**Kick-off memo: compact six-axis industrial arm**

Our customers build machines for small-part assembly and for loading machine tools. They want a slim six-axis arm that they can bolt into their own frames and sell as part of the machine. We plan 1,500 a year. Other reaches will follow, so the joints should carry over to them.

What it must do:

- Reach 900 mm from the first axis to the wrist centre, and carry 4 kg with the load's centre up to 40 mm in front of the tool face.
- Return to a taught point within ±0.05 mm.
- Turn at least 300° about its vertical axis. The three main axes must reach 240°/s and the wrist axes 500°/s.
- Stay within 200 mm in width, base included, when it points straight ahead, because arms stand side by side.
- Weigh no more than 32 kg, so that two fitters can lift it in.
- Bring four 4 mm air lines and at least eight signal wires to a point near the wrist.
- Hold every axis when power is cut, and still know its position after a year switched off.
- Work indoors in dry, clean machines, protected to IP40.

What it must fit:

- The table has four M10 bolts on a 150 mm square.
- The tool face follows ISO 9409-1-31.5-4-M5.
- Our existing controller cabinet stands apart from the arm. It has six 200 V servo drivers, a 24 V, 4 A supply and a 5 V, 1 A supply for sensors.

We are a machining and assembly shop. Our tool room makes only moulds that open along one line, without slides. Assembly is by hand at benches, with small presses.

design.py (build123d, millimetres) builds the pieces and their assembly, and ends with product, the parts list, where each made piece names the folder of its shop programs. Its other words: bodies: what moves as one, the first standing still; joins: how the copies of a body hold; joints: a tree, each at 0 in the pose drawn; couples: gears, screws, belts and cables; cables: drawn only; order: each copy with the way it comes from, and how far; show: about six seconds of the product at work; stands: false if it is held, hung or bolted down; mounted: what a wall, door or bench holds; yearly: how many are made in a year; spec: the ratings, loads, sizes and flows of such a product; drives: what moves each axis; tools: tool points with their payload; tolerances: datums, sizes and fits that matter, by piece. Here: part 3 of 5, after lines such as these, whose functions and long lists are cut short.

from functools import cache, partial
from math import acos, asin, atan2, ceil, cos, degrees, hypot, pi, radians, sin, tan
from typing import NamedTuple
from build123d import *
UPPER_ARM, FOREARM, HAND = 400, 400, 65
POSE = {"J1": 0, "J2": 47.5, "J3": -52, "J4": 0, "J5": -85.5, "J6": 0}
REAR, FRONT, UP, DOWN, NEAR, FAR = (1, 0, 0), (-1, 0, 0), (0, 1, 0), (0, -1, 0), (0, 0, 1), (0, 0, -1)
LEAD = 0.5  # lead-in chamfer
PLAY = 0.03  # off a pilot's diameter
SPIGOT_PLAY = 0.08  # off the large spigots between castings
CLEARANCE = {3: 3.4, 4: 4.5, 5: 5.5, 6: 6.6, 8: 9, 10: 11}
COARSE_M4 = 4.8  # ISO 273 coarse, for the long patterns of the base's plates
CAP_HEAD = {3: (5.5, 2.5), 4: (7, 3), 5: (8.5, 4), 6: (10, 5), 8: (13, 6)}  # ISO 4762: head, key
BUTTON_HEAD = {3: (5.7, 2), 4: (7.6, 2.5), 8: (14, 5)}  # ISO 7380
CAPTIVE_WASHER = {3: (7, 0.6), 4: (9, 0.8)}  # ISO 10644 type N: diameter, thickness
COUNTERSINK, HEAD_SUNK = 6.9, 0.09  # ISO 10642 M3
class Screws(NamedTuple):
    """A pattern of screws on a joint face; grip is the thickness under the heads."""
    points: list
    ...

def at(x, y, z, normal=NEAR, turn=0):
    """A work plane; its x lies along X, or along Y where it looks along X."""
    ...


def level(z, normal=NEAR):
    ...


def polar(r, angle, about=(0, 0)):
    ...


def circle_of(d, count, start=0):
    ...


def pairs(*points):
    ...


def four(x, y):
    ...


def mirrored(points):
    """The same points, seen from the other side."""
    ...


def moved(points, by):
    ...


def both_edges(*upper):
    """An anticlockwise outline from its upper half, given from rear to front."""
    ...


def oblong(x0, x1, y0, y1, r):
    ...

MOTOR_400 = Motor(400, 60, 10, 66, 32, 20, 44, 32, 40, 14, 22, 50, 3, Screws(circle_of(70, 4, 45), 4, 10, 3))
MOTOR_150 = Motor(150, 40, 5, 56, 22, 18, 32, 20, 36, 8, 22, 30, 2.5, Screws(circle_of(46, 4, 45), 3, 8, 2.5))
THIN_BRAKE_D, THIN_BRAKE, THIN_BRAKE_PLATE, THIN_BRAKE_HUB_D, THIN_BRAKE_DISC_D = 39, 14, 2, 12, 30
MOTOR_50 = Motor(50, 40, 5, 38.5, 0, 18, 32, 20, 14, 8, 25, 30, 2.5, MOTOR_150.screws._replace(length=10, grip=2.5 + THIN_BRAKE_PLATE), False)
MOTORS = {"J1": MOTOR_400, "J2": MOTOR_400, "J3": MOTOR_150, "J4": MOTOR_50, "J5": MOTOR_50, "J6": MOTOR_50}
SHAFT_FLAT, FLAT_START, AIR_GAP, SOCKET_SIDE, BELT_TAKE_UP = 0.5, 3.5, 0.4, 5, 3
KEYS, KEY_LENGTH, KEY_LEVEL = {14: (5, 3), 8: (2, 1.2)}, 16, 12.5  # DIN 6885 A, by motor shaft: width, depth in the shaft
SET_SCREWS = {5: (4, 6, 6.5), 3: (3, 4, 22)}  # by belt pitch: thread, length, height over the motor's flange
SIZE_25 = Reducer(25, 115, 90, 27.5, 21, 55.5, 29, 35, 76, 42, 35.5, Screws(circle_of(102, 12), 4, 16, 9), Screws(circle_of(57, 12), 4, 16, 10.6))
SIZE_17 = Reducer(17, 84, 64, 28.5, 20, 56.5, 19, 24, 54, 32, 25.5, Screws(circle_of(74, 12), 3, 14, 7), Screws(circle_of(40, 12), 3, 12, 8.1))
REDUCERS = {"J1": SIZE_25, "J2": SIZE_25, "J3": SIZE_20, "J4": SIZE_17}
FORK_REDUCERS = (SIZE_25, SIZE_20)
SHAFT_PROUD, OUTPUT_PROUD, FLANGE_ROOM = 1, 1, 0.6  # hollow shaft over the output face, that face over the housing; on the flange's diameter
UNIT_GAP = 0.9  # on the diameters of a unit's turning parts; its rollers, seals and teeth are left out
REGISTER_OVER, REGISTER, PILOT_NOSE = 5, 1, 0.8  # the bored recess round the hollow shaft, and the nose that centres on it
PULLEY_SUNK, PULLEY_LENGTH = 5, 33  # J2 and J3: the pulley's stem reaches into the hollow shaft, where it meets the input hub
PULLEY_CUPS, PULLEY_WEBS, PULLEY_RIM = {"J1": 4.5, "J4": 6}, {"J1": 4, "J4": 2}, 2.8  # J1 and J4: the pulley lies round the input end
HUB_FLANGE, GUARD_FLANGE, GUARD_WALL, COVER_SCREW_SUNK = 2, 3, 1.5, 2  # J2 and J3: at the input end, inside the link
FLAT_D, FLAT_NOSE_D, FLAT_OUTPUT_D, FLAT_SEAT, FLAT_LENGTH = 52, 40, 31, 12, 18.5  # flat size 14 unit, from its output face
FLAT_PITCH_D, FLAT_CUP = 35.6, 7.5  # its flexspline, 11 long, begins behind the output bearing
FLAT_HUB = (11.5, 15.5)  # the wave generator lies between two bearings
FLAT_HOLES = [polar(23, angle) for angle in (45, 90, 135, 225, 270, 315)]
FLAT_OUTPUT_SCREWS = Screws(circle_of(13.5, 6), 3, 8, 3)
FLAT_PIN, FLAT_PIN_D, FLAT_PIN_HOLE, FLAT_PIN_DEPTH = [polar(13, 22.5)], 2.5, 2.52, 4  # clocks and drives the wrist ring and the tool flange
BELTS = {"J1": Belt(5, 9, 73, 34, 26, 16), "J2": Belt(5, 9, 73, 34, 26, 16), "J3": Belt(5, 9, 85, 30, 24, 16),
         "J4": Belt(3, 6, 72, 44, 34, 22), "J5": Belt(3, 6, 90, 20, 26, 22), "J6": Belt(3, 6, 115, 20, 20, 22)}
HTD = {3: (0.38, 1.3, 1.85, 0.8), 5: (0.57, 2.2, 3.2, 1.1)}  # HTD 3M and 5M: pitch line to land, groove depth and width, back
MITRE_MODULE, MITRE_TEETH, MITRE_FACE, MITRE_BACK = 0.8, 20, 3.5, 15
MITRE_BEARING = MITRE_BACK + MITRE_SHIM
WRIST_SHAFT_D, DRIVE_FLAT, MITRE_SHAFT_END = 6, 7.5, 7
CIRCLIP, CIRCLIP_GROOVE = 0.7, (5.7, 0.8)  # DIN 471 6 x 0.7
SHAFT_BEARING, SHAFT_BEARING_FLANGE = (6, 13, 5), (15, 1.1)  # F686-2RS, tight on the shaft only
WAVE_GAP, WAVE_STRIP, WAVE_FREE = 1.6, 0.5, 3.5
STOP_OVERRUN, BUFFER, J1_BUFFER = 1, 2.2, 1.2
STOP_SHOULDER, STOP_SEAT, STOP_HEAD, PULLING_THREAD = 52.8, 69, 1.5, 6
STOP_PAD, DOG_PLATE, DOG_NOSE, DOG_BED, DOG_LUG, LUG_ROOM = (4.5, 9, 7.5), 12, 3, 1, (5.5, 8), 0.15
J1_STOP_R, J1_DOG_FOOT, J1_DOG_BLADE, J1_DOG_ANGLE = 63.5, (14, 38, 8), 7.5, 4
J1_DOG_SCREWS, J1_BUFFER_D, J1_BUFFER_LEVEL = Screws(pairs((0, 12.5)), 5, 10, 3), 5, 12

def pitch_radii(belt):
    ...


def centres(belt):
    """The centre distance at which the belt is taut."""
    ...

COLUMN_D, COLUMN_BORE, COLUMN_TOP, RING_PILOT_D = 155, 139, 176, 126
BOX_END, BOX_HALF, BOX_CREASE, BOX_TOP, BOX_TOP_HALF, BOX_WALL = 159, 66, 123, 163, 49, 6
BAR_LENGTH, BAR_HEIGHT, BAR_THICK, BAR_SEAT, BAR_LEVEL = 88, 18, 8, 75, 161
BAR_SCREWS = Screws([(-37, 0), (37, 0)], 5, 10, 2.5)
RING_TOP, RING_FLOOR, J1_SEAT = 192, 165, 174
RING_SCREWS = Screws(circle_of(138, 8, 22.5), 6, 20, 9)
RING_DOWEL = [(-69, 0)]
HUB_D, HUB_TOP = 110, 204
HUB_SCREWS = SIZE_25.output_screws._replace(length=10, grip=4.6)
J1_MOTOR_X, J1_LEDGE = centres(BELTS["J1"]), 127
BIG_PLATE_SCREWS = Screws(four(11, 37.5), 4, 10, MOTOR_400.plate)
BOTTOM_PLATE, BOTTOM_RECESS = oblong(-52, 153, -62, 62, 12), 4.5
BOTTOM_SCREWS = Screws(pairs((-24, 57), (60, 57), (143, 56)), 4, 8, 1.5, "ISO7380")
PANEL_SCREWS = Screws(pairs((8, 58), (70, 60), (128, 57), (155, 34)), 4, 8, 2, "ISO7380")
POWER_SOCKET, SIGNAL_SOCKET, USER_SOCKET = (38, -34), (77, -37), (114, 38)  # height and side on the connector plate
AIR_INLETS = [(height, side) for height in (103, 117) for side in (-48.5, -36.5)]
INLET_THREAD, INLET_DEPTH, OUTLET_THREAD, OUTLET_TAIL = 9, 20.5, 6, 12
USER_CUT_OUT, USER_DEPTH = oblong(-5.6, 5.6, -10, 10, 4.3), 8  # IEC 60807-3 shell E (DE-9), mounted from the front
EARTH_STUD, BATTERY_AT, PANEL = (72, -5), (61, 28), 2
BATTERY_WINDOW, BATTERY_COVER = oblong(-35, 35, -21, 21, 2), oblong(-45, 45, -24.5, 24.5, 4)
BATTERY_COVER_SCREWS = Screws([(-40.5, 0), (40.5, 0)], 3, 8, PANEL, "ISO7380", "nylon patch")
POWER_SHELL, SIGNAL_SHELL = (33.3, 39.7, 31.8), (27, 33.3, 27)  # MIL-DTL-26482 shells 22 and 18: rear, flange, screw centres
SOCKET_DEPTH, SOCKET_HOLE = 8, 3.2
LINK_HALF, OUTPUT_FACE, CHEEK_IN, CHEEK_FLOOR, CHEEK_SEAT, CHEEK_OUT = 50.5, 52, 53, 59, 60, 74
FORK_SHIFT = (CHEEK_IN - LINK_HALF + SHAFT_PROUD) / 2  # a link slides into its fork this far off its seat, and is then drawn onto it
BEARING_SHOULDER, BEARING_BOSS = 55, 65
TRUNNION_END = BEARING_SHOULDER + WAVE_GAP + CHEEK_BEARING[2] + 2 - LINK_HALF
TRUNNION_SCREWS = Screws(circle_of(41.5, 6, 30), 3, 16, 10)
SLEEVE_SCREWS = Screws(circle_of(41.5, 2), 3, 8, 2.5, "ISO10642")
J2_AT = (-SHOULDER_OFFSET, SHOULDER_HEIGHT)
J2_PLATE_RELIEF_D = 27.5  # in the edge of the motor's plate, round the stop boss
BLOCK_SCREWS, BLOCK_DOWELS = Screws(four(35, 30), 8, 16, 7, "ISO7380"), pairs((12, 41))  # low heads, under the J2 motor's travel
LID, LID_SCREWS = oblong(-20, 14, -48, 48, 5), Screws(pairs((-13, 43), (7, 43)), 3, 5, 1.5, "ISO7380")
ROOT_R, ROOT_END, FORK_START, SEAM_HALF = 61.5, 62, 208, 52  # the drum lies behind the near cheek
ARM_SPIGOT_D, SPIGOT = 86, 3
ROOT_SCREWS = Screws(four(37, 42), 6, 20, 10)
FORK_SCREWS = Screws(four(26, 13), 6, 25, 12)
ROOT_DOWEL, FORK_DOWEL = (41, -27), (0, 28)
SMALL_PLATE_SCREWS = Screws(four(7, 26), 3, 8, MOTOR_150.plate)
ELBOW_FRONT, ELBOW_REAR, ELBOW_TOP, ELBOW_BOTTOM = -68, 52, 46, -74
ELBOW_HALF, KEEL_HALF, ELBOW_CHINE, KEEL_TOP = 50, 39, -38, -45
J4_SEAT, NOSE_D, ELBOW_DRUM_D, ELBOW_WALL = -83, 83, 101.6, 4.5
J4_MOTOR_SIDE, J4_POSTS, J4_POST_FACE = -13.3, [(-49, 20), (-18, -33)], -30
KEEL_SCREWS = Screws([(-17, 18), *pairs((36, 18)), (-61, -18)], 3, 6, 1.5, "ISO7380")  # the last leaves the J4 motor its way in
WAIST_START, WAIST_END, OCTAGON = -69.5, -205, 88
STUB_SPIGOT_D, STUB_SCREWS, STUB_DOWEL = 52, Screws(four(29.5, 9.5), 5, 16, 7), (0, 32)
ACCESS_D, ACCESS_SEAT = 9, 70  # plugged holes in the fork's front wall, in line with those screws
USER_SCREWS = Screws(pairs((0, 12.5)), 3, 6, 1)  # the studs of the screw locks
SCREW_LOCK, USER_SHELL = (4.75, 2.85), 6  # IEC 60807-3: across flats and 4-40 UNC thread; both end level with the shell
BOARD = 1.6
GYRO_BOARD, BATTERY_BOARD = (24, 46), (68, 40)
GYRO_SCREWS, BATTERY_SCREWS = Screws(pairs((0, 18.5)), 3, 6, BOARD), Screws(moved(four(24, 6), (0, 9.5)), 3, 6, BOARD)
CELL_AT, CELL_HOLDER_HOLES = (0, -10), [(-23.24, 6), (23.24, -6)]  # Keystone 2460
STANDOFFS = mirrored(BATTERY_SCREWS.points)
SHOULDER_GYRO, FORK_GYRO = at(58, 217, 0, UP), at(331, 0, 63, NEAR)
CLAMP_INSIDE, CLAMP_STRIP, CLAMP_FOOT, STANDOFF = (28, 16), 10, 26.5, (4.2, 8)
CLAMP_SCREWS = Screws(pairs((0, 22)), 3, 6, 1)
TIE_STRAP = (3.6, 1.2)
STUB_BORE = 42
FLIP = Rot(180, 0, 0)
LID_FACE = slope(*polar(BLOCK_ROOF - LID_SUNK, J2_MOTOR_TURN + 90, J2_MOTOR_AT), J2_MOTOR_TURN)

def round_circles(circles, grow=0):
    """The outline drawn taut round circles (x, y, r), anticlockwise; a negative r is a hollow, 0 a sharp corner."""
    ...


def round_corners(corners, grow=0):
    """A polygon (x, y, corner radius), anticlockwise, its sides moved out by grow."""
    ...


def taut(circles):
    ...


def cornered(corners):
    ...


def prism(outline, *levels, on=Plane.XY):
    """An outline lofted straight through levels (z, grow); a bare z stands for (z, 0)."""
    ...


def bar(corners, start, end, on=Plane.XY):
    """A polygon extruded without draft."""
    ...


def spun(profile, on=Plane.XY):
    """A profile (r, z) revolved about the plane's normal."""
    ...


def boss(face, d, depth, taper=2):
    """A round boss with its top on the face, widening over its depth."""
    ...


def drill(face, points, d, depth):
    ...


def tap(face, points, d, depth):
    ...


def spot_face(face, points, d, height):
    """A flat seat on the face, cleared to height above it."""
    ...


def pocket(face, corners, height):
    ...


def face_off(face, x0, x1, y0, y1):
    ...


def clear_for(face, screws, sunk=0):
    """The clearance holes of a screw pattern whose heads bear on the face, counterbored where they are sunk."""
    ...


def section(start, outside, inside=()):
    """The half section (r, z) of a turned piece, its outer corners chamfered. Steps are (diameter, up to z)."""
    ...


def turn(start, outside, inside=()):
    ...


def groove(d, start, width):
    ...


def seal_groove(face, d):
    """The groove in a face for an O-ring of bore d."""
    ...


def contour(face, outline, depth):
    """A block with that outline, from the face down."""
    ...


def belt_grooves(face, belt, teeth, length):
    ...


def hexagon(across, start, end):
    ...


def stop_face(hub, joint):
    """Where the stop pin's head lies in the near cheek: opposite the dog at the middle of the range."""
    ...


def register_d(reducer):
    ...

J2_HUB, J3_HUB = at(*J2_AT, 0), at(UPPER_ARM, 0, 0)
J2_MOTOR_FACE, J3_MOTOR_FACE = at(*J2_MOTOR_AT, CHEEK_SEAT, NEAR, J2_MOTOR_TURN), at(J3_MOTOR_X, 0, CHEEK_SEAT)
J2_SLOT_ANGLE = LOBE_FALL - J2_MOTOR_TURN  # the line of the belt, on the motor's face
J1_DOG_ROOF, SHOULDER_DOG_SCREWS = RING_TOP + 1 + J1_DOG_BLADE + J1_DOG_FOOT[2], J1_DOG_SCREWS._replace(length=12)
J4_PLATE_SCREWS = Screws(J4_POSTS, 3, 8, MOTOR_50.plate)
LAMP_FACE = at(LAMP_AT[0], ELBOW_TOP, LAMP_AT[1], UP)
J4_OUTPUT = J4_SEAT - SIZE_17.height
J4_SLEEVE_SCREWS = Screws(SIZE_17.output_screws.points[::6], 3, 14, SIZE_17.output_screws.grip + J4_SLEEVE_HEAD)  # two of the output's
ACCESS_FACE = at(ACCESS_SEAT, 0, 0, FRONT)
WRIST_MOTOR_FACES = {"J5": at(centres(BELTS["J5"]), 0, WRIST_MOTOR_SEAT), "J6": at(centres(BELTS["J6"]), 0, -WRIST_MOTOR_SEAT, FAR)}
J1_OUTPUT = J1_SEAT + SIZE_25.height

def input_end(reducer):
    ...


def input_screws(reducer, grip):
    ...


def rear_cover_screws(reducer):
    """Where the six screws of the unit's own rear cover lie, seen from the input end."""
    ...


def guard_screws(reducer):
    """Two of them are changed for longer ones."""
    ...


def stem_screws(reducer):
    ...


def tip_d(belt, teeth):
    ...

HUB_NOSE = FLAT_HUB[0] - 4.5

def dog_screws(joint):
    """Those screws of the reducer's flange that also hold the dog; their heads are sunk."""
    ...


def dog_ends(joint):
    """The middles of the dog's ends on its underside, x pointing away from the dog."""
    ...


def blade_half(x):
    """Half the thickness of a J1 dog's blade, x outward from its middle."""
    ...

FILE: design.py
def make_j1_stop_dog():
    (wide, long, foot), top = J1_DOG_FOOT, J1_DOG_FOOT[2] + J1_DOG_BLADE
    x, y = wide / 2, (long - SPIGOT_PLAY) / 2
    beside = [(-12, blade_half(-12), 4.3), (12, blade_half(12), 4.3), (12, y + 5, 4.3), (-12, y + 5, 4.3)]
    with BuildPart() as dog:
        contour(level(top), cornered(oblong(-x, x, -y, y, 3.5)), top + 0.5)
        for side in (level(top), level(0, FAR)):
            face_off(side, -x - 3, x + 3, -y - 2, y + 2)
        pocket(level(foot), beside, J1_DOG_BLADE)
        pocket(level(foot), [(u, -v, r) for u, v, r in beside[::-1]], J1_DOG_BLADE)
        clear_for(level(J1_DOG_SCREWS.grip), J1_DOG_SCREWS, foot - J1_DOG_SCREWS.grip)
        drill(at(0, blade_half(0), J1_BUFFER_LEVEL, UP), [(0, 0)], J1_BUFFER_D + 0.1, 2 * blade_half(x))
    return dog.part


def make_fixture_bar():
    top, x, y = level(BAR_THICK), BAR_LENGTH / 2, BAR_HEIGHT / 2
    with BuildPart() as fixture:
        contour(top, cornered(oblong(-x, x, -y, y, 1)), BAR_THICK + 0.5)
        for side in (top, level(0, FAR)):
            face_off(side, -x - 3, x + 3, -y - 3, y + 3)
        clear_for(level(BAR_SCREWS.grip), BAR_SCREWS, BAR_THICK - BAR_SCREWS.grip)
        tap(top, [(0, 0)], 6, BAR_THICK + 2)
    return fixture.part

# ================================================================ sheet pieces and bare boards, on z = 0
def flat_piece(outline, thick, *holes, slots=None, slot_angle=0, windows=()):
    """holes are (points, diameter), windows (place, corners)."""
    with BuildPart() as sheet:
        with BuildSketch():
            add(Face(outline))
            for points, d in holes:
                with Locations(*points):
                    Circle(d / 2, mode=Mode.SUBTRACT)
            if slots:
                with Locations(*slots.points):
                    SlotCenterToCenter(BELT_TAKE_UP, CLEARANCE[slots.d], slot_angle, mode=Mode.SUBTRACT)
            for place, corners in windows:
                add(Pos(*place) * Face(round_corners(corners)), mode=Mode.SUBTRACT)
        extrude(amount=thick)
    return sheet.part


def holes_for(screws):
    return screws.points, CLEARANCE[screws.d]


def motor_plate(motor, slots, ear, slot_angle=0, *reliefs):
    circles = [(x, y, motor.screws.d + 1.2) for x, y in motor.screws.points] + [(x, y, ear) for x, y in slots.points]
    outline = round_circles(sorted(circles, key=lambda circle: atan2(circle[1], circle[0])))
    return flat_piece(outline, motor.plate, ([(0, 0)], motor.pilot_d + 0.2), holes_for(motor.screws), *reliefs, slots=slots, slot_angle=slot_angle)


def make_large_motor_plate():
    return motor_plate(MOTOR_400, BIG_PLATE_SCREWS, 6.8)


def make_j2_motor_plate():
    x, y, _ = J2_MOTOR_FACE.to_local_coords(stop_face(J2_HUB, "J2").origin)
    slack = polar(BELT_TAKE_UP / 2, J2_SLOT_ANGLE, (x, y))  # where the stop boss stands when the belt is slack
    return motor_plate(MOTOR_400, BIG_PLATE_SCREWS, 6.8, J2_SLOT_ANGLE, ([slack], J2_PLATE_RELIEF_D))


def make_small_motor_plate():
    return motor_plate(MOTOR_150, SMALL_PLATE_SCREWS, 5.7)


J4_MOTOR_LEVEL = -(centres(BELTS["J4"]) ** 2 - J4_MOTOR_SIDE ** 2) ** 0.5
J4_MOTOR_FACE = at(J4_POST_FACE + MOTOR_50.plate, J4_MOTOR_LEVEL, J4_MOTOR_SIDE, FRONT)


def make_j4_motor_plate():
    low, high = ((x - J4_MOTOR_LEVEL, J4_MOTOR_SIDE - y) for x, y in J4_POSTS)
    _, second, third, fourth = ((x, y, 4.2) for x, y in MOTOR_50.screws.points)
    outline = round_circles([(*high, 5.4), (17, 25.4, -5), second, third, (*low, 5.4), fourth])
    return flat_piece(outline, MOTOR_50.plate, ([(0, 0)], MOTOR_50.pilot_d + 0.2), holes_for(MOTOR_50.screws),
                      slots=J4_PLATE_SCREWS._replace(points=[low, high]))


def socket_screws(shell):
    return Screws(four(shell[2] / 2, shell[2] / 2), 3, 8, 1.6, "ISO7380")


SOCKET_HOLES = [*moved(socket_screws(POWER_SHELL).points, POWER_SOCKET), *moved(socket_screws(SIGNAL_SHELL).points, SIGNAL_SOCKET),
                *moved(USER_SCREWS.points, USER_SOCKET)]
CLINCH_NUTS = moved(BATTERY_COVER_SCREWS.points, BATTERY_AT)


def make_connector_plate():
    outline = round_corners(both_edges((BOX_TOP, BOX_TOP_HALF, 3), (BOX_CREASE, BOX_HALF, 3), (0, BOX_HALF, 3)), -0.5)
    return flat_piece(outline, PANEL, (PANEL_SCREWS.points, COARSE_M4), ([POWER_SOCKET], POWER_SHELL[0] + 0.5), ([SIGNAL_SOCKET], SIGNAL_SHELL[0] + 0.5),
                      (AIR_INLETS, INLET_THREAD + 0.3), (SOCKET_HOLES, SOCKET_HOLE), ([EARTH_STUD], CLEARANCE[4]), (CLINCH_NUTS, STANDOFF[0]),
                      windows=[(USER_SOCKET, USER_CUT_OUT), (BATTERY_AT, BATTERY_WINDOW)])


def make_battery_cover():
    """It carries the battery board, so the cell comes out with two screws while the connector plate stays on."""
    return flat_piece(round_corners(BATTERY_COVER), PANEL, holes_for(BATTERY_COVER_SCREWS), (STANDOFFS, STANDOFF[0]))


def make_bottom_plate():
    return flat_piece(round_corners(BOTTOM_PLATE, -0.5), BOTTOM_SCREWS.grip, (BOTTOM_SCREWS.points, COARSE_M4))


def make_shoulder_lid():
    return flat_piece(round_corners(LID, -0.4), LID_SCREWS.grip, holes_for(LID_SCREWS))


def make_keel_plate():
    outline = round_corners(oblong(ELBOW_FRONT + 1, ELBOW_REAR, -KEEL_HALF, KEEL_HALF, 2), -0.5)
    return flat_piece(outline, KEEL_SCREWS.grip, holes_for(KEEL_SCREWS))


def make_harness_clamp():
    (wide, high), t = CLAMP_INSIDE, CLAMP_SCREWS.grip
    right = [(wide / 2, high, t), (wide / 2, 0, 2 * t), (CLAMP_FOOT, 0, 0), (CLAMP_FOOT, t, 0), (wide / 2 + t, t, t), (wide / 2 + t, high + t, 2 * t)]
    with BuildPart() as clamp:
        with BuildSketch(Plane.YZ):
            add(Face(round_corners(right + [(-y, z, r) for y, z, r in right[::-1]])))
        extrude(amount=CLAMP_STRIP / 2, both=True)
        clear_for(level(t), CLAMP_SCREWS)
    return clamp.part


def board_outline(size):
    x, y = size[0] / 2, size[1] / 2
    return round_corners(oblong(-x, x, -y, y, 2))


def bare_board(size, screws, *holes):
    return flat_piece(board_outline(size), BOARD, (screws.points, 3.2), *holes)


def make_gyro_board():
    return bare_board(GYRO_BOARD, GYRO_SCREWS)


def make_battery_board():
    return bare_board(BATTERY_BOARD, BATTERY_SCREWS, (moved(CELL_HOLDER_HOLES, CELL_AT), 2.64))


def tube(start, outside, inside=()):
    with BuildPart() as piece:
        turn(start, outside, inside)
    return piece.part


def motor_levels(motor):
    """Where stator, brake and encoder end, behind the flange."""
    return -motor.stator, -motor.stator - motor.brake, -motor.stator - motor.brake - motor.encoder


def rotor_steps(motor, gap=0):
    stator, brake, _ = motor_levels(motor)
    magnets, disc, shaft, big = stator / 2, (stator + brake) / 2, motor.shaft_d + gap, motor.rotor_d + (2 * AIR_GAP if gap else 0)
    braked = [(shaft, disc - 2 - gap), (big, disc + 2 + gap)] if motor.brake else []
    return [*braked, (shaft, magnets - motor.rotor / 2 - gap), (big, magnets + motor.rotor / 2 + gap), (shaft, motor.shaft)]


def motor_case(motor, start, end):
    half = motor.frame / 2
    add(bar(oblong(-half, half, -half, half, motor.corner), start, end))


def rotor_room(motor):
    return spun(section(motor_levels(motor)[1] - 8.5, rotor_steps(motor, 0.05)))


def make_stator(motor):
    with BuildPart() as stator:
        motor_case(motor, -motor.stator, 0)
        turn(-1, [(motor.pilot_d, 2.5)])
        add(rotor_room(motor), mode=Mode.SUBTRACT)
        tap(Plane.XY, motor.screws.points, motor.screws.d, 9)
    return stator.part


def make_brake(motor):
    with BuildPart() as brake:
        motor_case(motor, *motor_levels(motor)[1::-1])
        add(rotor_room(motor), mode=Mode.SUBTRACT)
    return brake.part


def thin_brake_hub(gap=0):
    """Hub and disc, measured from the motor's flange. The hub stops on the end of the shaft's flat, and the pulley on the hub."""
    disc, hub_d, belt = MOTOR_50.screws.grip + 0.2, THIN_BRAKE_HUB_D + 2 * gap, BELTS["J5"]
    return [(hub_d, disc - gap), (THIN_BRAKE_DISC_D + 2 * gap, disc + 2 + gap), (hub_d, belt.offset - belt.width / 2 - 1.5)]


def make_thin_brake_body():
    motor = MOTOR_50
    with BuildPart() as brake:
        motor_case(motor, motor.plate, motor.screws.grip)
        turn(motor.plate + 1, [(THIN_BRAKE_D, motor.plate + THIN_BRAKE)])
        add(spun(section(0, thin_brake_hub(0.1))), mode=Mode.SUBTRACT)
        clear_for(level(motor.screws.grip), motor.screws)
    return brake.part


def make_thin_brake_disc():
    steps, r = thin_brake_hub(), MOTOR_50.shaft_d / 2
    with BuildPart() as disc:
        turn(FLAT_START, steps, [(2 * r, steps[-1][1])])
        add(bar(oblong(r - SHAFT_FLAT, r + 0.8, -2.2, 2.2, 0), FLAT_START, steps[-1][1] - 1))
    return disc.part


def motor_sockets(motor):
    """The mouths of the power and brake socket and of the encoder's."""
    return [(motor.frame / 2 - 0.5, side, sum(motor_levels(motor)[1:]) / 2) for side in (SOCKET_SIDE, -SOCKET_SIDE)]


def make_encoder(motor):
    _, brake, end = motor_levels(motor)
    with BuildPart() as encoder:
        turn(end, [(motor.encoder_d, brake)])
        for mouth in motor_sockets(motor):  # keyed by one cut corner
            add(bar([(-4.5, -4.5, 0), (4.5, -4.5, 0), (4.5, 2.5, 0), (2.5, 4.5, 0), (-4.5, 4.5, 0)], -11, 0, at(*mouth, REAR)))
        add(rotor_room(motor), mode=Mode.SUBTRACT)
    return encoder.part


def key_seat(motor):
    return at(0, motor.shaft_d / 2 - KEYS[motor.shaft_d][1], KEY_LEVEL, UP, 90)


def make_key(motor):
    width = KEYS[motor.shaft_d][0]
    return prism(taut([(way * (KEY_LENGTH - width) / 2, 0, width / 2) for way in (1, -1)]), 0, width)


def make_rotor(motor):
    with BuildPart() as rotor:
        turn(motor_levels(motor)[1] - 8, rotor_steps(motor))
        pocket(level(FLAT_START), oblong(motor.shaft_d / 2 - SHAFT_FLAT, 10, -5, 5, 0), motor.shaft)
        if motor.keyed:
            add(key_seat(motor).location * make_key(motor), mode=Mode.SUBTRACT)
    return rotor.part


def make_motor_pulley(joint):
    belt, motor = BELTS[joint], MOTORS[joint]
    (d, length, height), rim = SET_SCREWS[belt.pitch], tip_d(belt, belt.driving)
    first, last, hub_d = belt.offset - (belt.width + 1) / 2, belt.offset + (belt.width + 1) / 2, motor.shaft_d + 2 * length
    with BuildPart() as wheel:
        add(boss(level(last), rim, last - first, 0))
        belt_grooves(level(last), belt, belt.driving, last - first)
        add([boss(level(z), round(rim) + 5, 1, 0) for z in (first, last + 1)])
        if height < first:  # the small pulleys have no hub: their set screw lies between the flanges, under the teeth
            add(boss(level(first), hub_d, first - height + 3, 0))
        drill(level(30), [(0, 0)], motor.shaft_d, 30)
        if motor.keyed:
            width, sunk = KEYS[motor.shaft_d]
            pocket(Plane.XY, oblong(-width / 2, width / 2, 0, motor.shaft_d / 2 - sunk + width + 0.2, 0), 30)
        spot_face(at(0, 0, height, REAR), [(0, 0)], d, rim / 2)
    return wheel.part


def make_belt(belt):
    """Round the driven pulley at the origin and the motor's on +x; a tooth lies on -x."""
    (big, small), span, (land, depth, width, back) = pitch_radii(belt), centres(belt), HTD[belt.pitch]
    wheels, r = [(0, 0, big), (span, 0, small)], width / 2 - 0.12
    lean, straight = asin((big - small) / span), (span ** 2 - (big - small) ** 2) ** 0.5
    wrap, inward, teeth = big * (pi / 2 + lean), land + depth - 0.2 - r, []
    for s in range(0, belt.teeth * belt.pitch // 2 + 1, belt.pitch):
        if s < wrap + straight:
            x, y = polar(max(s - wrap, 0), -degrees(lean), polar(big - inward, 180 - degrees(min(s, wrap) / big)))
        else:
            x, y = polar(small - inward, degrees((belt.teeth * belt.pitch / 2 - s) / small), (span, 0))
        teeth += pairs((x, y)) if y > 0.1 else [(x, 0)]
    with BuildPart() as loop:
        with BuildSketch():
            add(Face(round_circles(wheels, back - land)))
            add(Face(round_circles(wheels, 0.01 - land)), mode=Mode.SUBTRACT)
            with Locations(*teeth):
                Circle(r)
        extrude(amount=belt.width / 2, both=True)
    return loop.part


def make_reducer_housing(reducer):
    top, screws, back = reducer.height - OUTPUT_PROUD, reducer.flange_screws, level(-reducer.depth, FAR)
    with BuildPart() as housing:
        add(boss(level(top), reducer.body_d, top + reducer.depth, 0))
        chamfer(edges().filter_by(GeomType.CIRCLE), 0.8)
        add(boss(level(screws.grip), reducer.flange_d, screws.grip, 0))
        spot_face(Plane.XY, screws.points, screws.d + 0.5, screws.grip)
        groove(reducer.body_d - 0.8, -0.8 * reducer.depth, 0.5)  # joint of the rear cover
        spot_face(back.offset(-COVER_SCREW_SUNK), rear_cover_screws(reducer), 0.07 * reducer.body_d, COVER_SCREW_SUNK)
        if reducer in FORK_REDUCERS:
            spot_face(back.offset(-8), guard_screws(reducer).points, 3, 8)
        spot_face(level(2), [(0, 0)], reducer.output_d + UNIT_GAP, top)
        drill(back, [(0, 0)], reducer.shaft_d + UNIT_GAP, reducer.length)
    return housing.part


def make_flexspline(reducer):
    """The unit's output, on its crossed roller bearing."""
    face, screws = level(reducer.height), reducer.output_screws
    with BuildPart() as output:
        turn(2.3, [(reducer.output_d, reducer.height)])
        spot_face(face.offset(-1.5 * screws.d), screws.points, screws.d, 1.5 * screws.d)
        spot_face(face.offset(-REGISTER), [(0, 0)], register_d(reducer), REGISTER)
        drill(face, [(0, 0)], reducer.shaft_d + UNIT_GAP, reducer.height)
    return output.part


def make_wave_generator(reducer):
    """The unit's hollow input shaft."""
    end, top = input_end(reducer), level(reducer.height + SHAFT_PROUD)
    with BuildPart() as generator:
        add(boss(top, reducer.shaft_d, reducer.length, 0))
        add(boss(end, reducer.input_d, -reducer.depth - 0.4 - end.origin.Z, 0))
        spot_face(end.offset(-4.5), circle_of(reducer.input_circle, 6), 3, 4.5)
        drill(top, [(0, 0)], reducer.bore, reducer.length)
        chamfer(faces().sort_by(Axis.Z)[-1].edges(), LEAD)
    return generator.part


def flat_output_steps(gap=0):
    ring = FLAT_OUTPUT_D - PLAY + 2 * gap
    return [(ring, 4.2 - gap), (ring + 3, 6.7 + gap), (ring, FLAT_CUP - gap), (FLAT_PITCH_D + 2 * gap, FLAT_LENGTH + 1 if gap else FLAT_HUB[1] + 0.5)]


FLAT_SEAL_D = 38


def make_flat_housing():
    with BuildPart() as housing:
        turn(3.2, [(FLAT_NOSE_D, FLAT_SEAT), (FLAT_D - PLAY, FLAT_LENGTH)])
        add(spun(section(0, flat_output_steps(PLAY))), mode=Mode.SUBTRACT)
        drill(level(FLAT_LENGTH), FLAT_HOLES, CLEARANCE[3], FLAT_LENGTH - FLAT_SEAT)
        seal_groove(level(FLAT_LENGTH), FLAT_SEAL_D)
    return housing.part


def make_flat_flexspline():
    seat = level(FLAT_HUB[0] - PLAY)
    with BuildPart() as output:
        turn(0, flat_output_steps())
        spot_face(seat, [(0, 0)], FLAT_PITCH_D - 1.2, 8)
        spot_face(seat.offset(-5), [(0, 0)], 10 + PLAY, 5)
        spot_face(Plane.XY, FLAT_OUTPUT_SCREWS.points, 3, 5.8)
        spot_face(Plane.XY, FLAT_PIN, FLAT_PIN_D, FLAT_PIN_DEPTH)
    return output.part


def make_flat_wave_generator():
    start, end = FLAT_HUB
    with BuildPart() as generator:
        turn(HUB_NOSE, [(10, start), (FLAT_PITCH_D - 1.6, end - 0.4), (8, end)], [(WRIST_SHAFT_D, end)])
        add(bar(oblong(WRIST_SHAFT_D / 2 - SHAFT_FLAT, 3.5, -2, 2, 0), HUB_NOSE + LEAD, HUB_NOSE + DRIVE_FLAT))
    return generator.part


MITRE_HUB_D, MITRE_SCREW = 13, 12


def make_mitre_gear():
    """Its pitch cone's apex is the origin."""
    r, m = MITRE_MODULE * MITRE_TEETH / 2, MITRE_MODULE
    toe = 1 - MITRE_FACE / hypot(r, r)

    def on_back_cone(height, side=0):
        return Vector(r + height * m * cos(pi / 4), side * m, r - height * m * sin(pi / 4))

    flank = [(-1.4, 0.8), (-0.5, 0.8), (0, 0.7), (0.5, 0.52), (1, 0.28)]
    heel = [on_back_cone(*point) for point in flank + mirrored(flank)[::-1]]
    tooth = Solid.make_loft([Wire.make_polygon([point * size for point in heel]) for size in (1, toe)], ruled=True)
    root = on_back_cone(-1.25)
    with BuildPart() as gear:
        with BuildSketch(Plane.XZ):
            Polygon((0, root.Z * toe), (root.X * toe, root.Z * toe), (root.X, root.Z), (MITRE_HUB_D / 2, 10), (MITRE_HUB_D / 2, MITRE_BACK - 0.5),
                    (4, MITRE_BACK - 0.5), (4, MITRE_BACK), (0, MITRE_BACK), align=None)
        revolve(axis=Axis.Z)
        with PolarLocations(0, MITRE_TEETH):
            add(tooth)
        spot_face(Plane.XY, [(0, 0)], WRIST_SHAFT_D, MITRE_BACK)
        spot_face(at(0, 0, MITRE_SCREW, REAR), [(0, 0)], 3, MITRE_HUB_D / 2)
    return gear.part


def make_inner_ring(size):
    """With its ball cage."""
    d, outside, width = size
    wall = outside - d
    return tube(0, [(d + 0.3 * wall, 0.35 * width), (d + 0.8 * wall, 0.65 * width), (d + 0.3 * wall, width)], [(d, width)])


def make_outer_ring(size, flange=None):
    d, outside, width = size
    wall = outside - d
    race = [(d + 0.7 * wall, 0.35 * width - 0.02), (d + 0.8 * wall + 0.04, 0.65 * width + 0.02), (d + 0.7 * wall, width)]
    return tube(0, [(outside, width - flange[1]), (flange[0], width)] if flange else [(outside, width)], race)


def make_wave_washer(size):
    """Three waves, at their fitted height."""
    def strip(angle):
        z, inner, outer = (WAVE_GAP - WAVE_STRIP) * sin(radians(1.5 * angle)) ** 2, polar(size[1] / 2 - 3, angle), polar(size[1] / 2 - 0.3, angle)
        return Wire.make_polygon([(*inner, z), (*outer, z), (*outer, z + WAVE_STRIP), (*inner, z + WAVE_STRIP)])

    with BuildPart() as washer:
        for start in (0, 180):
            add(Solid.make_loft([strip(start + angle) for angle in range(0, 181, 10)], ruled=True))
    return washer.part


def make_circlip():
    r = CIRCLIP_GROOVE[0] / 2
    with BuildPart() as clip:
        with BuildSketch():
            with Locations((0, 0.25)):
                Circle(r + 1.05)
            with Locations((0, -4.5)):
                Rectangle(6.3, 5.5)
            Circle(r + 2.7, mode=Mode.INTERSECT)
            Circle(r, mode=Mode.SUBTRACT)
            Rectangle(1.5, 8, align=(Align.CENTER, Align.MAX), mode=Mode.SUBTRACT)
            with Locations((-1.95, -3.9), (1.95, -3.9)):
                Circle(0.6, mode=Mode.SUBTRACT)
        extrude(amount=CIRCLIP)
    return clip.part


def make_o_ring(d):
    with BuildPart() as ring:
        Torus(d / 2 + 0.5, 0.5)
    return ring.part


def make_screw(standard, d, length):
    head_d, key = (BUTTON_HEAD if standard == "ISO7380" else CAP_HEAD)[d]
    shank = [(0, -length), (0.38 * d, -length), (d / 2, 0.12 * d - length)]
    head, top, key = {"ISO4762": ([(d / 2, 0), (head_d / 2, 0), (head_d / 2, 0.9 * d), (head_d / 2 - 0.1 * d, d)], d, key),
                      "ISO7380": ([(d / 2, 0), (head_d / 2, 0), (head_d / 2, 0.08 * d), (0.39 * head_d, 0.36 * d), (0.42 * d, 0.55 * d)], 0.55 * d, key),
                      "ISO10642": ([(d / 2, -0.62 * d), (1.12 * d, 0)], 0, key - 0.5),
                      "ISO4026": ([(d / 2, 0)], 0, d / 2)}[standard]
    with BuildPart() as screw:
        add(spun([*shank, *head, (0, top)]))
        add(hexagon(key, top - 0.45 * d, top), mode=Mode.SUBTRACT)
    return screw.part


def make_washer_screw(screws):
    """A cap screw and its captive washer, whose underside is z = 0."""
    washer_d, thick = CAPTIVE_WASHER[screws.d]
    with BuildPart() as screw:
        Cylinder(washer_d / 2, thick, align=(Align.CENTER, Align.CENTER, Align.MIN))
        with Locations((0, 0, thick)):
            add(make_screw(screws.standard, screws.d, screws.length))
    return screw.part


def make_dowel(d, length):
    return tube(0, [(d, length)])


def make_nut(d, across, thick):
    with BuildPart() as nut:
        add(hexagon(across, 0, thick))
        spot_face(Plane.XY, [(0, 0)], d, thick)
    return nut.part


def make_sleeve(inside, outside, length):
    return tube(0, [(outside, length)], [(inside, length)])


def make_pad(size):
    with BuildPart() as pad:
        Box(*size, align=(Align.CENTER, Align.CENTER, Align.MIN))
    return pad.part


def make_cable_tie(loop):
    (width, thick), (x, y, r) = TIE_STRAP, max(loop, key=lambda circle: circle[1] + circle[2])
    with BuildPart() as tie:
        with BuildSketch():
            add(Face(round_circles(loop, thick)))
            add(Face(round_circles(loop)), mode=Mode.SUBTRACT)
        extrude(amount=width / 2, both=True)
        add(bar(oblong(x - 6.4, x, y + r + 0.2, y + r + 4.6, 0.5), -3.1, 3.1))
    return tie.part


def make_cable_bush():
    wall = STUB_SCREWS.grip + SPIGOT
    return tube(-wall - 2, [(STUB_BORE + 4, -wall), (STUB_BORE, 0), (STUB_BORE + 4, 2)], [(STUB_BORE - 6, -4), (15.6, 2)])


def make_earth_terminal():
    with BuildPart() as terminal:
        add(prism(taut([(0, 0, 4.25), (8, 0, 1.7)]), 0, 0.8))
        add(boss(at(18.3, 0, 2, REAR), 4.9, 10.5, 0))
        spot_face(Plane.XY, [(0, 0)], 4.3, 1)
    return terminal.part


def make_round_socket(shell):
    """With crimp contacts behind a rubber grommet: nothing live is bare on its back."""
    (d, flange, _), screws = shell, socket_screws(shell)
    with BuildPart() as socket:
        turn(-SOCKET_DEPTH, [(d, 0.5), (d + 1.6, 12.9)])
        add(bar(oblong(-flange / 2, flange / 2, -flange / 2, flange / 2, 3), 0, screws.grip))
        drill(level(screws.grip), screws.points, SOCKET_HOLE, 2)
        spot_face(level(3.5), [(0, 0)], d - 2, 10)
        add(bar(oblong(d / 2 - 2.2, d / 2 - 0.5, -1.5, 1.5, 0), 3, 12))  # key
        add([Rot(0, 0, angle) * boss(at(d / 2 + 2.1, 0, 10.4, REAR), 2, 2, 0) for angle in (0, 120, 240)])  # bayonet pins
    return socket.part


def make_user_socket():
    shell = [(3.8, -8.4, 2), (3.8, 8.4, 2), (-3.8, 7, 2), (-3.8, -7, 2)]
    with BuildPart() as socket:
        add(bar(oblong(-6.25, 6.25, -15.4, 15.4, 1), 0, USER_SCREWS.grip))
        add(bar(shell, 0, USER_SHELL))
        add(prism(cornered(USER_CUT_OUT), (-USER_DEPTH, -0.3), (0.5, -0.3)))
        clear_for(level(USER_SCREWS.grip), USER_SCREWS)
        spot_face(level(1), [(1.4 - 2.8 * (k % 2), 1.385 * (k - 4)) for k in range(9)], 1.1, USER_SHELL)
    return socket.part


def make_screw_lock():
    (across, thread), high = SCREW_LOCK, USER_SHELL - USER_SCREWS.grip
    with BuildPart() as lock:
        turn(-USER_SCREWS.length, [(USER_SCREWS.d, 1)])
        add(hexagon(across, 0, high))
        spot_face(level(1), [(0, 0)], thread, high)
    return lock.part


def make_air_inlet():
    return tube(-INLET_DEPTH, [(INLET_THREAD, 0), (11, 3), (7, 4.5)], [(4, -8.5), (3, -7.5), (4, 4.5)])


def make_air_outlet():
    return tube(-OUTLET_TAIL, [(3.3, 2.5 - OUTLET_TAIL), (2.8, -OUTLET_THREAD), (5, 0), (7.5, 9), (6.4, 14), (7.5, 17.5)], [(1.8, 6), (4, 17.5)])


def make_screw_plug():
    with BuildPart() as plug:
        turn(-7, [(10, 0), (16, 3), (12, 6)])
        add(hexagon(5, 1, 6), mode=Mode.SUBTRACT)
    return plug.part


def make_clinch_nut():
    return tube(-0.9, [(STANDOFF[0], 0), (6.3, 1.5)], [(3, 1.5)])


def make_access_plug():
    return tube(-6, [(ACCESS_D + 0.15, 0), (ACCESS_D + 2.5, 1)])


def make_lamp():
    with BuildPart() as lamp:
        turn(-9, [(8, 0), (12, 3)])
        with Locations((0, 0, 3)):
            Sphere(4.5, 0, 90, align=(Align.CENTER, Align.CENTER, Align.MIN))
    return lamp.part


# ================================================================ where the copies go, in the order of assembly
BASE = Plane.XZ.location
ARM = BASE * Pos(*J2_AT) * Rot(0, 0, 90 - POSE["J2"])
ELBOW = ARM * Pos(UPPER_ARM, 0) * Rot(0, 0, -90 - POSE["J3"])
FORE = ELBOW * Pos(-FOREARM, 0)
WRIST = FORE * Rot(0, 0, -90 - POSE["J5"])
TOOL = WRIST * at(0, 0, 0, DOWN).location
LINKS = ["base", "shoulder", "upper arm", "elbow", "forearm", "wrist", "flange"]
AXES = {"J1": BASE * at(0, J1_OUTPUT, 0, UP).location, "J2": ARM * FLIP, "J3": ELBOW * FLIP,
        "J4": ELBOW * at(J4_OUTPUT, 0, 0, FRONT).location, "J5": FORE * FLIP, "J6": TOOL}
SCREW_KINDS = {"ISO4762": "Cap screw", "ISO7380": "Button screw", "ISO10642": "Countersunk screw", "ISO4026": "Set screw"}
PLACES, BODIES, STANDARD, JOINS, HINGES, COUPLES, DRIVEN_BY, MOTOR_PLACES = {}, {link: [] for link in LINKS}, {}, [], [], [], {}, {}


def up(z):
    return Pos(0, 0, z)


def on(frame, face):
    return frame * face.location


def point_in(frame, point):
    return [round(value, 4) for value in (frame * Pos(*point)).position]


def way_in(frame, way):
    return [round(value, 6) for value in (frame * Pos(*way)).position - frame.position]


def clocked(frame, x_way):
    return Plane(frame.position, x_way, way_in(frame, NEAR)).location


def copy_of(piece, body, place):
    PLACES.setdefault(piece, []).append(place)
    BODIES.setdefault(body, []).append(last(piece))
    return last(piece)


def last(piece):
    return f"{piece}-{len(PLACES[piece])}"


def step(copies, frame, *moves):
    """The copies come in against the moves, which lead from their place outward; a bare number is a move along the frame's z."""
    path = [way_in(frame, move if isinstance(move, tuple) else (0, 0, move)) for move in moves]
    if len(path) == 1:
        return {"put": copies, "from": list(Vector(path[0]).normalized()), "travel": round(Vector(path[0]).length)}
    return {"put": copies, "path": path} if path else {"put": copies}


def put(piece, body, frame, *moves, points=((0, 0),), pressed=None):
    copies = [copy_of(piece, body, frame * Pos(*point)) for point in points]
    JOINS.extend([name, last(pressed), "press"] for name in copies if pressed)
    return step(copies, frame, *moves)


def group(name, steps, frame, *moves):
    return [{"group": name, "steps": steps}, step([f"@{name}"], frame, *moves)]


def screwed(screws, body, face, *then):
    """A pattern of screws through a piece that lies on the face."""
    size = f"M{screws.d}x{screws.length}"
    STANDARD[name := f"{SCREW_KINDS[screws.standard]} {size}, {screws.lock}"] = f"{screws.standard} {size}"
    return put(name, body, face * up(screws.grip), screws.length + (1 if then else 20), *then, points=screws.points)


def washer_screw_name(screws):
    return f"Cap screw M{screws.d}x{screws.length} with washer, {screws.lock}"


def screwed_in_slots(screws, body, face, *then):
    """The screws of a motor plate; their captive washers bridge its slots."""
    return put(washer_screw_name(screws), body, face * up(screws.grip), screws.length + (1 if then else 20), *then, points=screws.points)


def screwed_from_the_sides(screws, body, face, travel):
    """Screws that are brought in sideways, in front of their holes."""
    return [screwed(screws._replace(points=screws.points[k::2]), body, face, travel - screws.length - 1, (0, side, 0)) for k, side in enumerate((40, -40))]


def fastened(piece, screws, body, face, *moves):
    return [put(piece, body, face, *moves or (40,)), screwed(screws, body, face, *moves[1:])]


def dowelled(d, length, points, body, frame, into):
    """Pins are m6 in H7 holes, and both are drawn at the nominal size"""
    STANDARD[name := f"Dowel {d}x{length}"] = f"ISO2338 {d}x{length}"
    return put(name, body, frame, length + 20, points=points, pressed=into)


def stuck_on(piece, body, frame, to, travel=8):
    done = put(piece, body, frame, travel)
    JOINS.append([last(piece), last(to), "glue"])
    return done


def hinge(name, link, frame, joint):
    HINGES.append({"name": name, "type": "hinge", "on": link, "moves": name, "at": point_in(frame, (0, 0, 0)), "axis": way_in(AXES[joint], NEAR)})


def bearing(name, outer, inner, frame, travel):
    rings = [copy_of(f"{name} outer ring", outer, frame), copy_of(f"{name} inner ring", inner, frame)]
    return step(rings, frame, travel)


def pressed_through(shaft, *steps):
    JOINS.extend([done["put"][-1], last(shaft), "press"] for done in steps)


MOTOR_FACES = {"J1": on(BASE, at(J1_MOTOR_X, J1_LEDGE - MOTOR_400.plate, 0, UP)), "J2": on(BASE, J2_MOTOR_FACE), "J3": on(ARM, J3_MOTOR_FACE),
               "J4": on(ELBOW, J4_MOTOR_FACE), **{joint: on(FORE, face) for joint, face in WRIST_MOTOR_FACES.items()}}


def belt_place(joint):
    plane = Plane(MOTOR_FACES[joint] * up(BELTS[joint].offset))
    hub = AXES[joint].position.project_to_plane(plane)
    return Plane(hub, plane.origin - hub, plane.z_dir).location


def in_mesh(joint, frame):
    """A driven pulley's place, turned so that its grooves take the belt's teeth."""
    return clocked(frame, way_in(belt_place(joint), FRONT))


def motor_parts(motor):
    return [part for part in ("stator", "brake", "encoder") if getattr(motor, part)]


def motor_unit(joint, link, plate, sockets, *moves):
    """Motor, plate and pulley, built on the bench; sockets is the angle at which its cables leave."""
    motor, belt, face, rotor = MOTORS[joint], BELTS[joint], MOTOR_FACES[joint], f"{joint} rotor"
    d, length, height = SET_SCREWS[belt.pitch]
    MOTOR_PLACES[joint] = face * Rot(0, 0, sockets)
    shaft = clocked(face, way_in(belt_place(joint), REAR)) * Rot(0, 0, belt.teeth % 2 * 180 / belt.driving)
    parts = [copy_of(f"Motor {motor.watts} W {part}", link, MOTOR_PLACES[joint]) for part in motor_parts(motor)]
    parts.append(copy_of(f"Motor {motor.watts} W rotor", rotor, shaft))
    DRIVEN_BY[joint] = [parts[0], parts[-1]]
    hinge(rotor, link, face, min(joint, "J5"))
    keys = [put(f"Motor {motor.watts} W key", rotor, on(shaft, key_seat(motor)), 20)] if motor.keyed else []
    brake = [] if motor.brake else [step([copy_of("Thin brake body", link, MOTOR_PLACES[joint]), copy_of("Thin brake disc", rotor, shaft)], face, 40)]
    steps = [step(parts, face), *keys, put(plate, link, face, 40), *brake, screwed(motor.screws, link, face), put(pulley_name(belt), rotor, shaft, 40),
             screwed(Screws([(0, 0)], d, length, length, "ISO4026"), rotor, on(shaft, at(motor.shaft_d / 2 - SHAFT_FLAT, 0, height, REAR)))]
    return group(f"{joint} motor", steps, face, *moves)


def pulley_name(belt):
    return f"Motor pulley {belt.pitch}M {belt.driving}"


def belt_name(belt):
    return f"Belt {belt.pitch}M {belt.teeth * belt.pitch}"


def belted(joint, link, wheel, driven):
    belt = copy_of(belt_name(BELTS[joint]), link, belt_place(joint))
    COUPLES.append({"follows": f"{joint} rotor", "drive": driven, "between": [last(pulley_name(BELTS[joint])), last(wheel)], "belt": belt})
    return {"put": [belt], "in_place": "wound"}  # endless: slipped over the plain pulley while the motor is slack, before the harness goes in


def reducer_unit(joint, name, ratio, housing, output, generator):
    """housing and output are (body, place)."""
    parts = [copy_of(f"{name} housing", *housing), copy_of(f"{name} flexspline", *output), copy_of(f"{name} wave generator", f"{joint} input", generator)]
    hinge(f"{joint} input", LINKS[int(joint[1]) - 1], generator, joint)
    COUPLES.append({"follows": f"{joint} input", "drive": joint, "ratio": ratio, "between": [parts[2], parts[ratio < 0]], "unit": True})
    return parts


def cupped(joint, shaft):
    reducer = REDUCERS[joint]
    return fastened(f"{joint} pulley", input_screws(reducer, PULLEY_WEBS[joint]), f"{joint} input", on(shaft, input_end(reducer)))


def without(screws, others):
    return screws._replace(points=[point for point in screws.points if point not in others.points])


J1_BUFFER_LENGTH = round(2 * blade_half(0) + J1_BUFFER)

def j1_dog(link, screws, face):
    """Its buffer meets that of the other dog."""
    dog = [put("J1 stop dog", link, face),
           stuck_on("J1 stop buffer", link, on(face, at(0, -J1_BUFFER_LENGTH / 2, J1_BUFFER_LEVEL, UP)), "J1 stop dog", 15)]
    return [*group(f"{link} dog", dog, face, 40), screwed(screws, link, face)]


def base_steps():
    column, seat, output = (on(BASE, at(0, y, 0, UP)) for y in (COLUMN_TOP, J1_SEAT, J1_OUTPUT))
    shaft, dog = in_mesh("J1", seat), on(BASE, at(J1_STOP_R, RING_TOP - J1_DOG_FOOT[2], 0, UP))
    steps = [put("Base", "base", BASE), *motor_unit("J1", "base", "Large motor plate", 180, -160),
             screwed_in_slots(BIG_PLATE_SCREWS, "base", on(BASE, at(J1_MOTOR_X, J1_LEDGE, 0, DOWN)), 130),
             dowelled(5, 12, RING_DOWEL, "base", column * up(-5.5), "Base")]
    ring = [put("J1 ring", "base", column), step(reducer_unit("J1", "Reducer 25", -100, ("base", seat), ("shoulder", seat), shaft), seat, 60),
            screwed(SIZE_25.flange_screws, "base", seat), *cupped("J1", shaft),
            *j1_dog("base", J1_DOG_SCREWS, dog)]
    return [*steps, *group("J1 gear", ring, column, 80), screwed(RING_SCREWS, "base", column), belted("J1", "base", "J1 pulley", "J1 input"),
            *fastened("J1 hub", HUB_SCREWS, "shoulder", output), put("J1 sleeve", "shoulder", on(BASE, at(0, HUB_TOP, 0, UP)), 90, pressed="J1 hub")]


def shoulder_steps():
    hub = on(BASE, at(0, HUB_TOP, 0, UP))
    pins = dowelled(5, 14, BLOCK_DOWELS, "shoulder", hub * up(-7), "J1 hub")
    casting = [put("Shoulder", "shoulder", BASE),
               *j1_dog("shoulder", SHOULDER_DOG_SCREWS, on(BASE, at(-J1_STOP_R, J1_DOG_ROOF, 0, DOWN, 180))),
               *fastened("Gyro board", GYRO_SCREWS, "shoulder", on(BASE, SHOULDER_GYRO), 12, (-16, 0, 0), 80)]
    return [pins, *group("shoulder", casting, hub, 40), screwed(BLOCK_SCREWS, "shoulder", hub, 100),
            *fastened("Shoulder lid", LID_SCREWS, "shoulder", on(BASE, LID_FACE), 130)]


def sunk_reducer(joint, link, frame, fork):
    """The reducer of J2 or J3 in its link, with the stop dog on its flange."""
    reducer, name = REDUCERS[joint], f"Reducer {REDUCERS[joint].size}"
    seat, carrier = up(OUTPUT_FACE - reducer.height), LINKS[LINKS.index(link) - 1]
    shaft = in_mesh(joint, frame * seat)
    unit = reducer_unit(joint, name, 101, (link, frame * seat), (carrier, fork * seat), shaft)
    long, dog = dog_screws(joint), f"{joint} stop dog"
    short = without(reducer.flange_screws, long)
    padded = [put(dog, link, frame * seat * up(short.grip))]
    for end in dog_ends(joint):
        recess = at(BUFFER - STOP_PAD[2], 0, reducer.height - DOG_NOSE - STOP_PAD[0] / 2, REAR, 90)
        padded.append(stuck_on("Stop pad", link, on(frame * seat * end, recess), dog))
    guarded = [step(unit, frame), *fastened(f"{joint} input hub", input_screws(reducer, HUB_FLANGE), f"{joint} input", on(shaft, input_end(reducer)), 70),
               *fastened(f"{joint} shaft guard", guard_screws(reducer), link, on(frame * seat, level(-reducer.depth, FAR)))]
    return [*group(f"{joint} gear", guarded, frame, 70), screwed(short, link, frame * seat),
            *group(dog, padded, frame, 30), screwed(long, link, frame * seat)]


def fork_joint(joint, link, frame, fork, casting):
    """Closes J2 or J3 from both sides once the link stands between the cheeks. The bearing is pressed onto its trunnion on the bench.

    It opens in the reverse order. The output has no dowel: its screws carry the torque by friction, and the zero is set afterwards.
    """
    reducer, carrier, far = REDUCERS[joint], LINKS[LINKS.index(link) - 1], frame * FLIP * up(LINK_HALF)
    trunnion = [put("Trunnion", link, far), rings := bearing("Cheek bearing", carrier, link, fork * FLIP * up(BEARING_SHOULDER + WAVE_GAP), -40)]
    steps = [put(f"{joint} pilot ring", carrier, fork, 40),
             screwed(reducer.output_screws, carrier, fork * up(OUTPUT_FACE)),
             put(f"{joint} stop pin", carrier, on(fork, stop_face(Plane.XY, joint)) * up(-STOP_SEAT), 40, pressed=casting),
             put("Cheek wave washer", carrier, fork * FLIP * up(BEARING_SHOULDER), 40),
             *group(f"{joint} trunnion", trunnion, far, 40), screwed(TRUNNION_SCREWS, link, far), put("Trunnion sleeve", link, far * up(TRUNNION_END), 40),
             screwed(SLEEVE_SCREWS, link, far * up(TRUNNION_END - HEAD_SUNK)),
             *fastened(f"{joint} pulley", stem_screws(reducer), f"{joint} input", in_mesh(joint, frame * up(OUTPUT_FACE + SHAFT_PROUD - PULLEY_SUNK)))]
    pressed_through("Trunnion", rings)
    return steps


def upper_arm_steps():
    link, fork, along = "upper arm", BASE * Pos(*J2_AT), on(ARM, at(0, 0, 0, REAR))
    root = [put("Upper arm root", link, ARM), *sunk_reducer("J2", link, ARM, fork)]
    steps = [*group("upper arm root", root, BASE, -FORK_SHIFT, (0, 130, 0)), *fork_joint("J2", link, ARM, fork, "Shoulder"),
             *motor_unit("J2", "shoulder", "J2 motor plate", -90, 150), screwed_in_slots(BIG_PLATE_SCREWS, "shoulder", MOTOR_FACES["J2"]),
             belted("J2", "shoulder", "J2 pulley", "J2 input"), dowelled(5, 12, [ROOT_DOWEL], link, along * up(ROOT_END - 5.5), "Upper arm root")]
    upper = [put("Upper arm fork", link, ARM),
             dowelled(5, 12, mirrored([FORK_DOWEL]), link, along * up(FORK_START + SPIGOT + 6) * FLIP, "Upper arm fork"),
             put("Upper arm extension", link, ARM, (-40, 0, 0)), screwed(FORK_SCREWS, link, along * up(FORK_START) * FLIP, 140)]
    return [*steps, *group("upper arm", upper, along, 40), *screwed_from_the_sides(ROOT_SCREWS, link, along * up(ROOT_END), ROOT_SCREWS.length + 1.2)]


def elbow_steps():
    """The J4 motor rises through the keel, moves over to the far side of the J3 reducer, and then up and forward onto its posts."""
    link, fork, nose = "elbow", ARM * Pos(UPPER_ARM, 0), on(ELBOW, at(J4_SEAT, 0, 0, FRONT))
    shaft = in_mesh("J4", nose)
    elbow = [put("Elbow", link, ELBOW)]
    gear = [step(reducer_unit("J4", "Reducer 17", -50, (link, nose), ("forearm", nose), shaft), nose),
            *cupped("J4", shaft)]
    elbow += [*group("J4 gear", gear, nose, 60), screwed(SIZE_17.flange_screws, link, nose), *sunk_reducer("J3", link, ELBOW, fork),
              *motor_unit("J4", link, "J4 motor plate", 0, -1.5, (-9, 0, 0), (-3, -5, 0), (-80, 0, 0)), belted("J4", link, "J4 pulley", "J4 input"),
              screwed_in_slots(J4_PLATE_SCREWS, link, on(ELBOW, at(J4_POST_FACE, 0, 0, REAR)), 100),
              put("Lamp", link, on(ELBOW, LAMP_FACE), 30), *fastened("Keel plate", KEEL_SCREWS, link, on(ELBOW, at(0, ELBOW_BOTTOM, 0, DOWN)))]
    return [*group("elbow", elbow, ARM, -FORK_SHIFT, (150, 0, 0)), *fork_joint("J3", link, ELBOW, fork, "Upper arm fork"),
            *fastened("Gyro board", GYRO_SCREWS, "upper arm", on(ARM, FORK_GYRO)),
            *motor_unit("J3", "upper arm", "Small motor plate", 90, 130), screwed_in_slots(SMALL_PLATE_SCREWS, "upper arm", MOTOR_FACES["J3"]),
            belted("J3", "upper arm", "J3 pulley", "J3 input")]


def forearm_steps():
    link, output, seam = "forearm", AXES["J4"], on(ELBOW, at(WAIST_END, 0, 0, FRONT))
    web = output * up(SIZE_17.output_screws.grip)
    return [put("Forearm extension", link, ELBOW, (-50, 0, 0)), screwed(without(SIZE_17.output_screws, J4_SLEEVE_SCREWS), link, output, 110),
            put("J4 sleeve", link, web, 180), screwed(J4_SLEEVE_SCREWS, link, output, 110),
            dowelled(4, 10, [STUB_DOWEL], link, seam * up(-5.8), "Forearm extension"), put("Forearm fork", link, FORE, (-40, 0, 0)),
            screwed(STUB_SCREWS, link, seam, 220), put("Access plug", link, on(FORE, ACCESS_FACE), 110, points=STUB_SCREWS.points, pressed="Forearm fork")]


def mitre_gear(body, frame):
    flat = at(WRIST_SHAFT_D / 2 - SHAFT_FLAT, 0, MITRE_SCREW, REAR)
    return [put("Mitre shim", body, frame * up(MITRE_BACK), -30), put("Mitre gear", body, frame, -30),
            screwed(Screws([(0, 0)], 3, 4, 4, "ISO4026"), body, on(frame, flat))]


def shaft_bearing(outer, inner, face, travel=30):
    """A flanged bearing whose flange's back is the face."""
    return bearing("Shaft bearing", outer, inner, face * up(-SHAFT_BEARING[2]), travel)


def mitre_shaft(piece, body, housing, shaft, collar):
    """One bearing is pressed up to the shaft's collar on the bench. The shaft then slips into its housing and stands on an anvil
    while a sleeve presses the other on by its inner ring, so that no force goes through the balls.
    """
    at_gear = shaft_bearing("wrist", body, housing * up(MITRE_BEARING) * FLIP)
    bench = [put(piece, body, shaft), at_collar := shaft_bearing("wrist", body, housing * up(collar + SHAFT_BEARING_FLANGE[1]), -40)]
    pressed_through(piece, at_gear, at_collar)
    return [*group(piece, bench, housing, 50), at_gear, *mitre_gear(body, shaft)]


def drive_pin(body, output, reducer):
    return put("Drive pin", body, output * up(-FLAT_PIN_DEPTH), -20, points=FLAT_PIN, pressed=f"{reducer} flexspline")
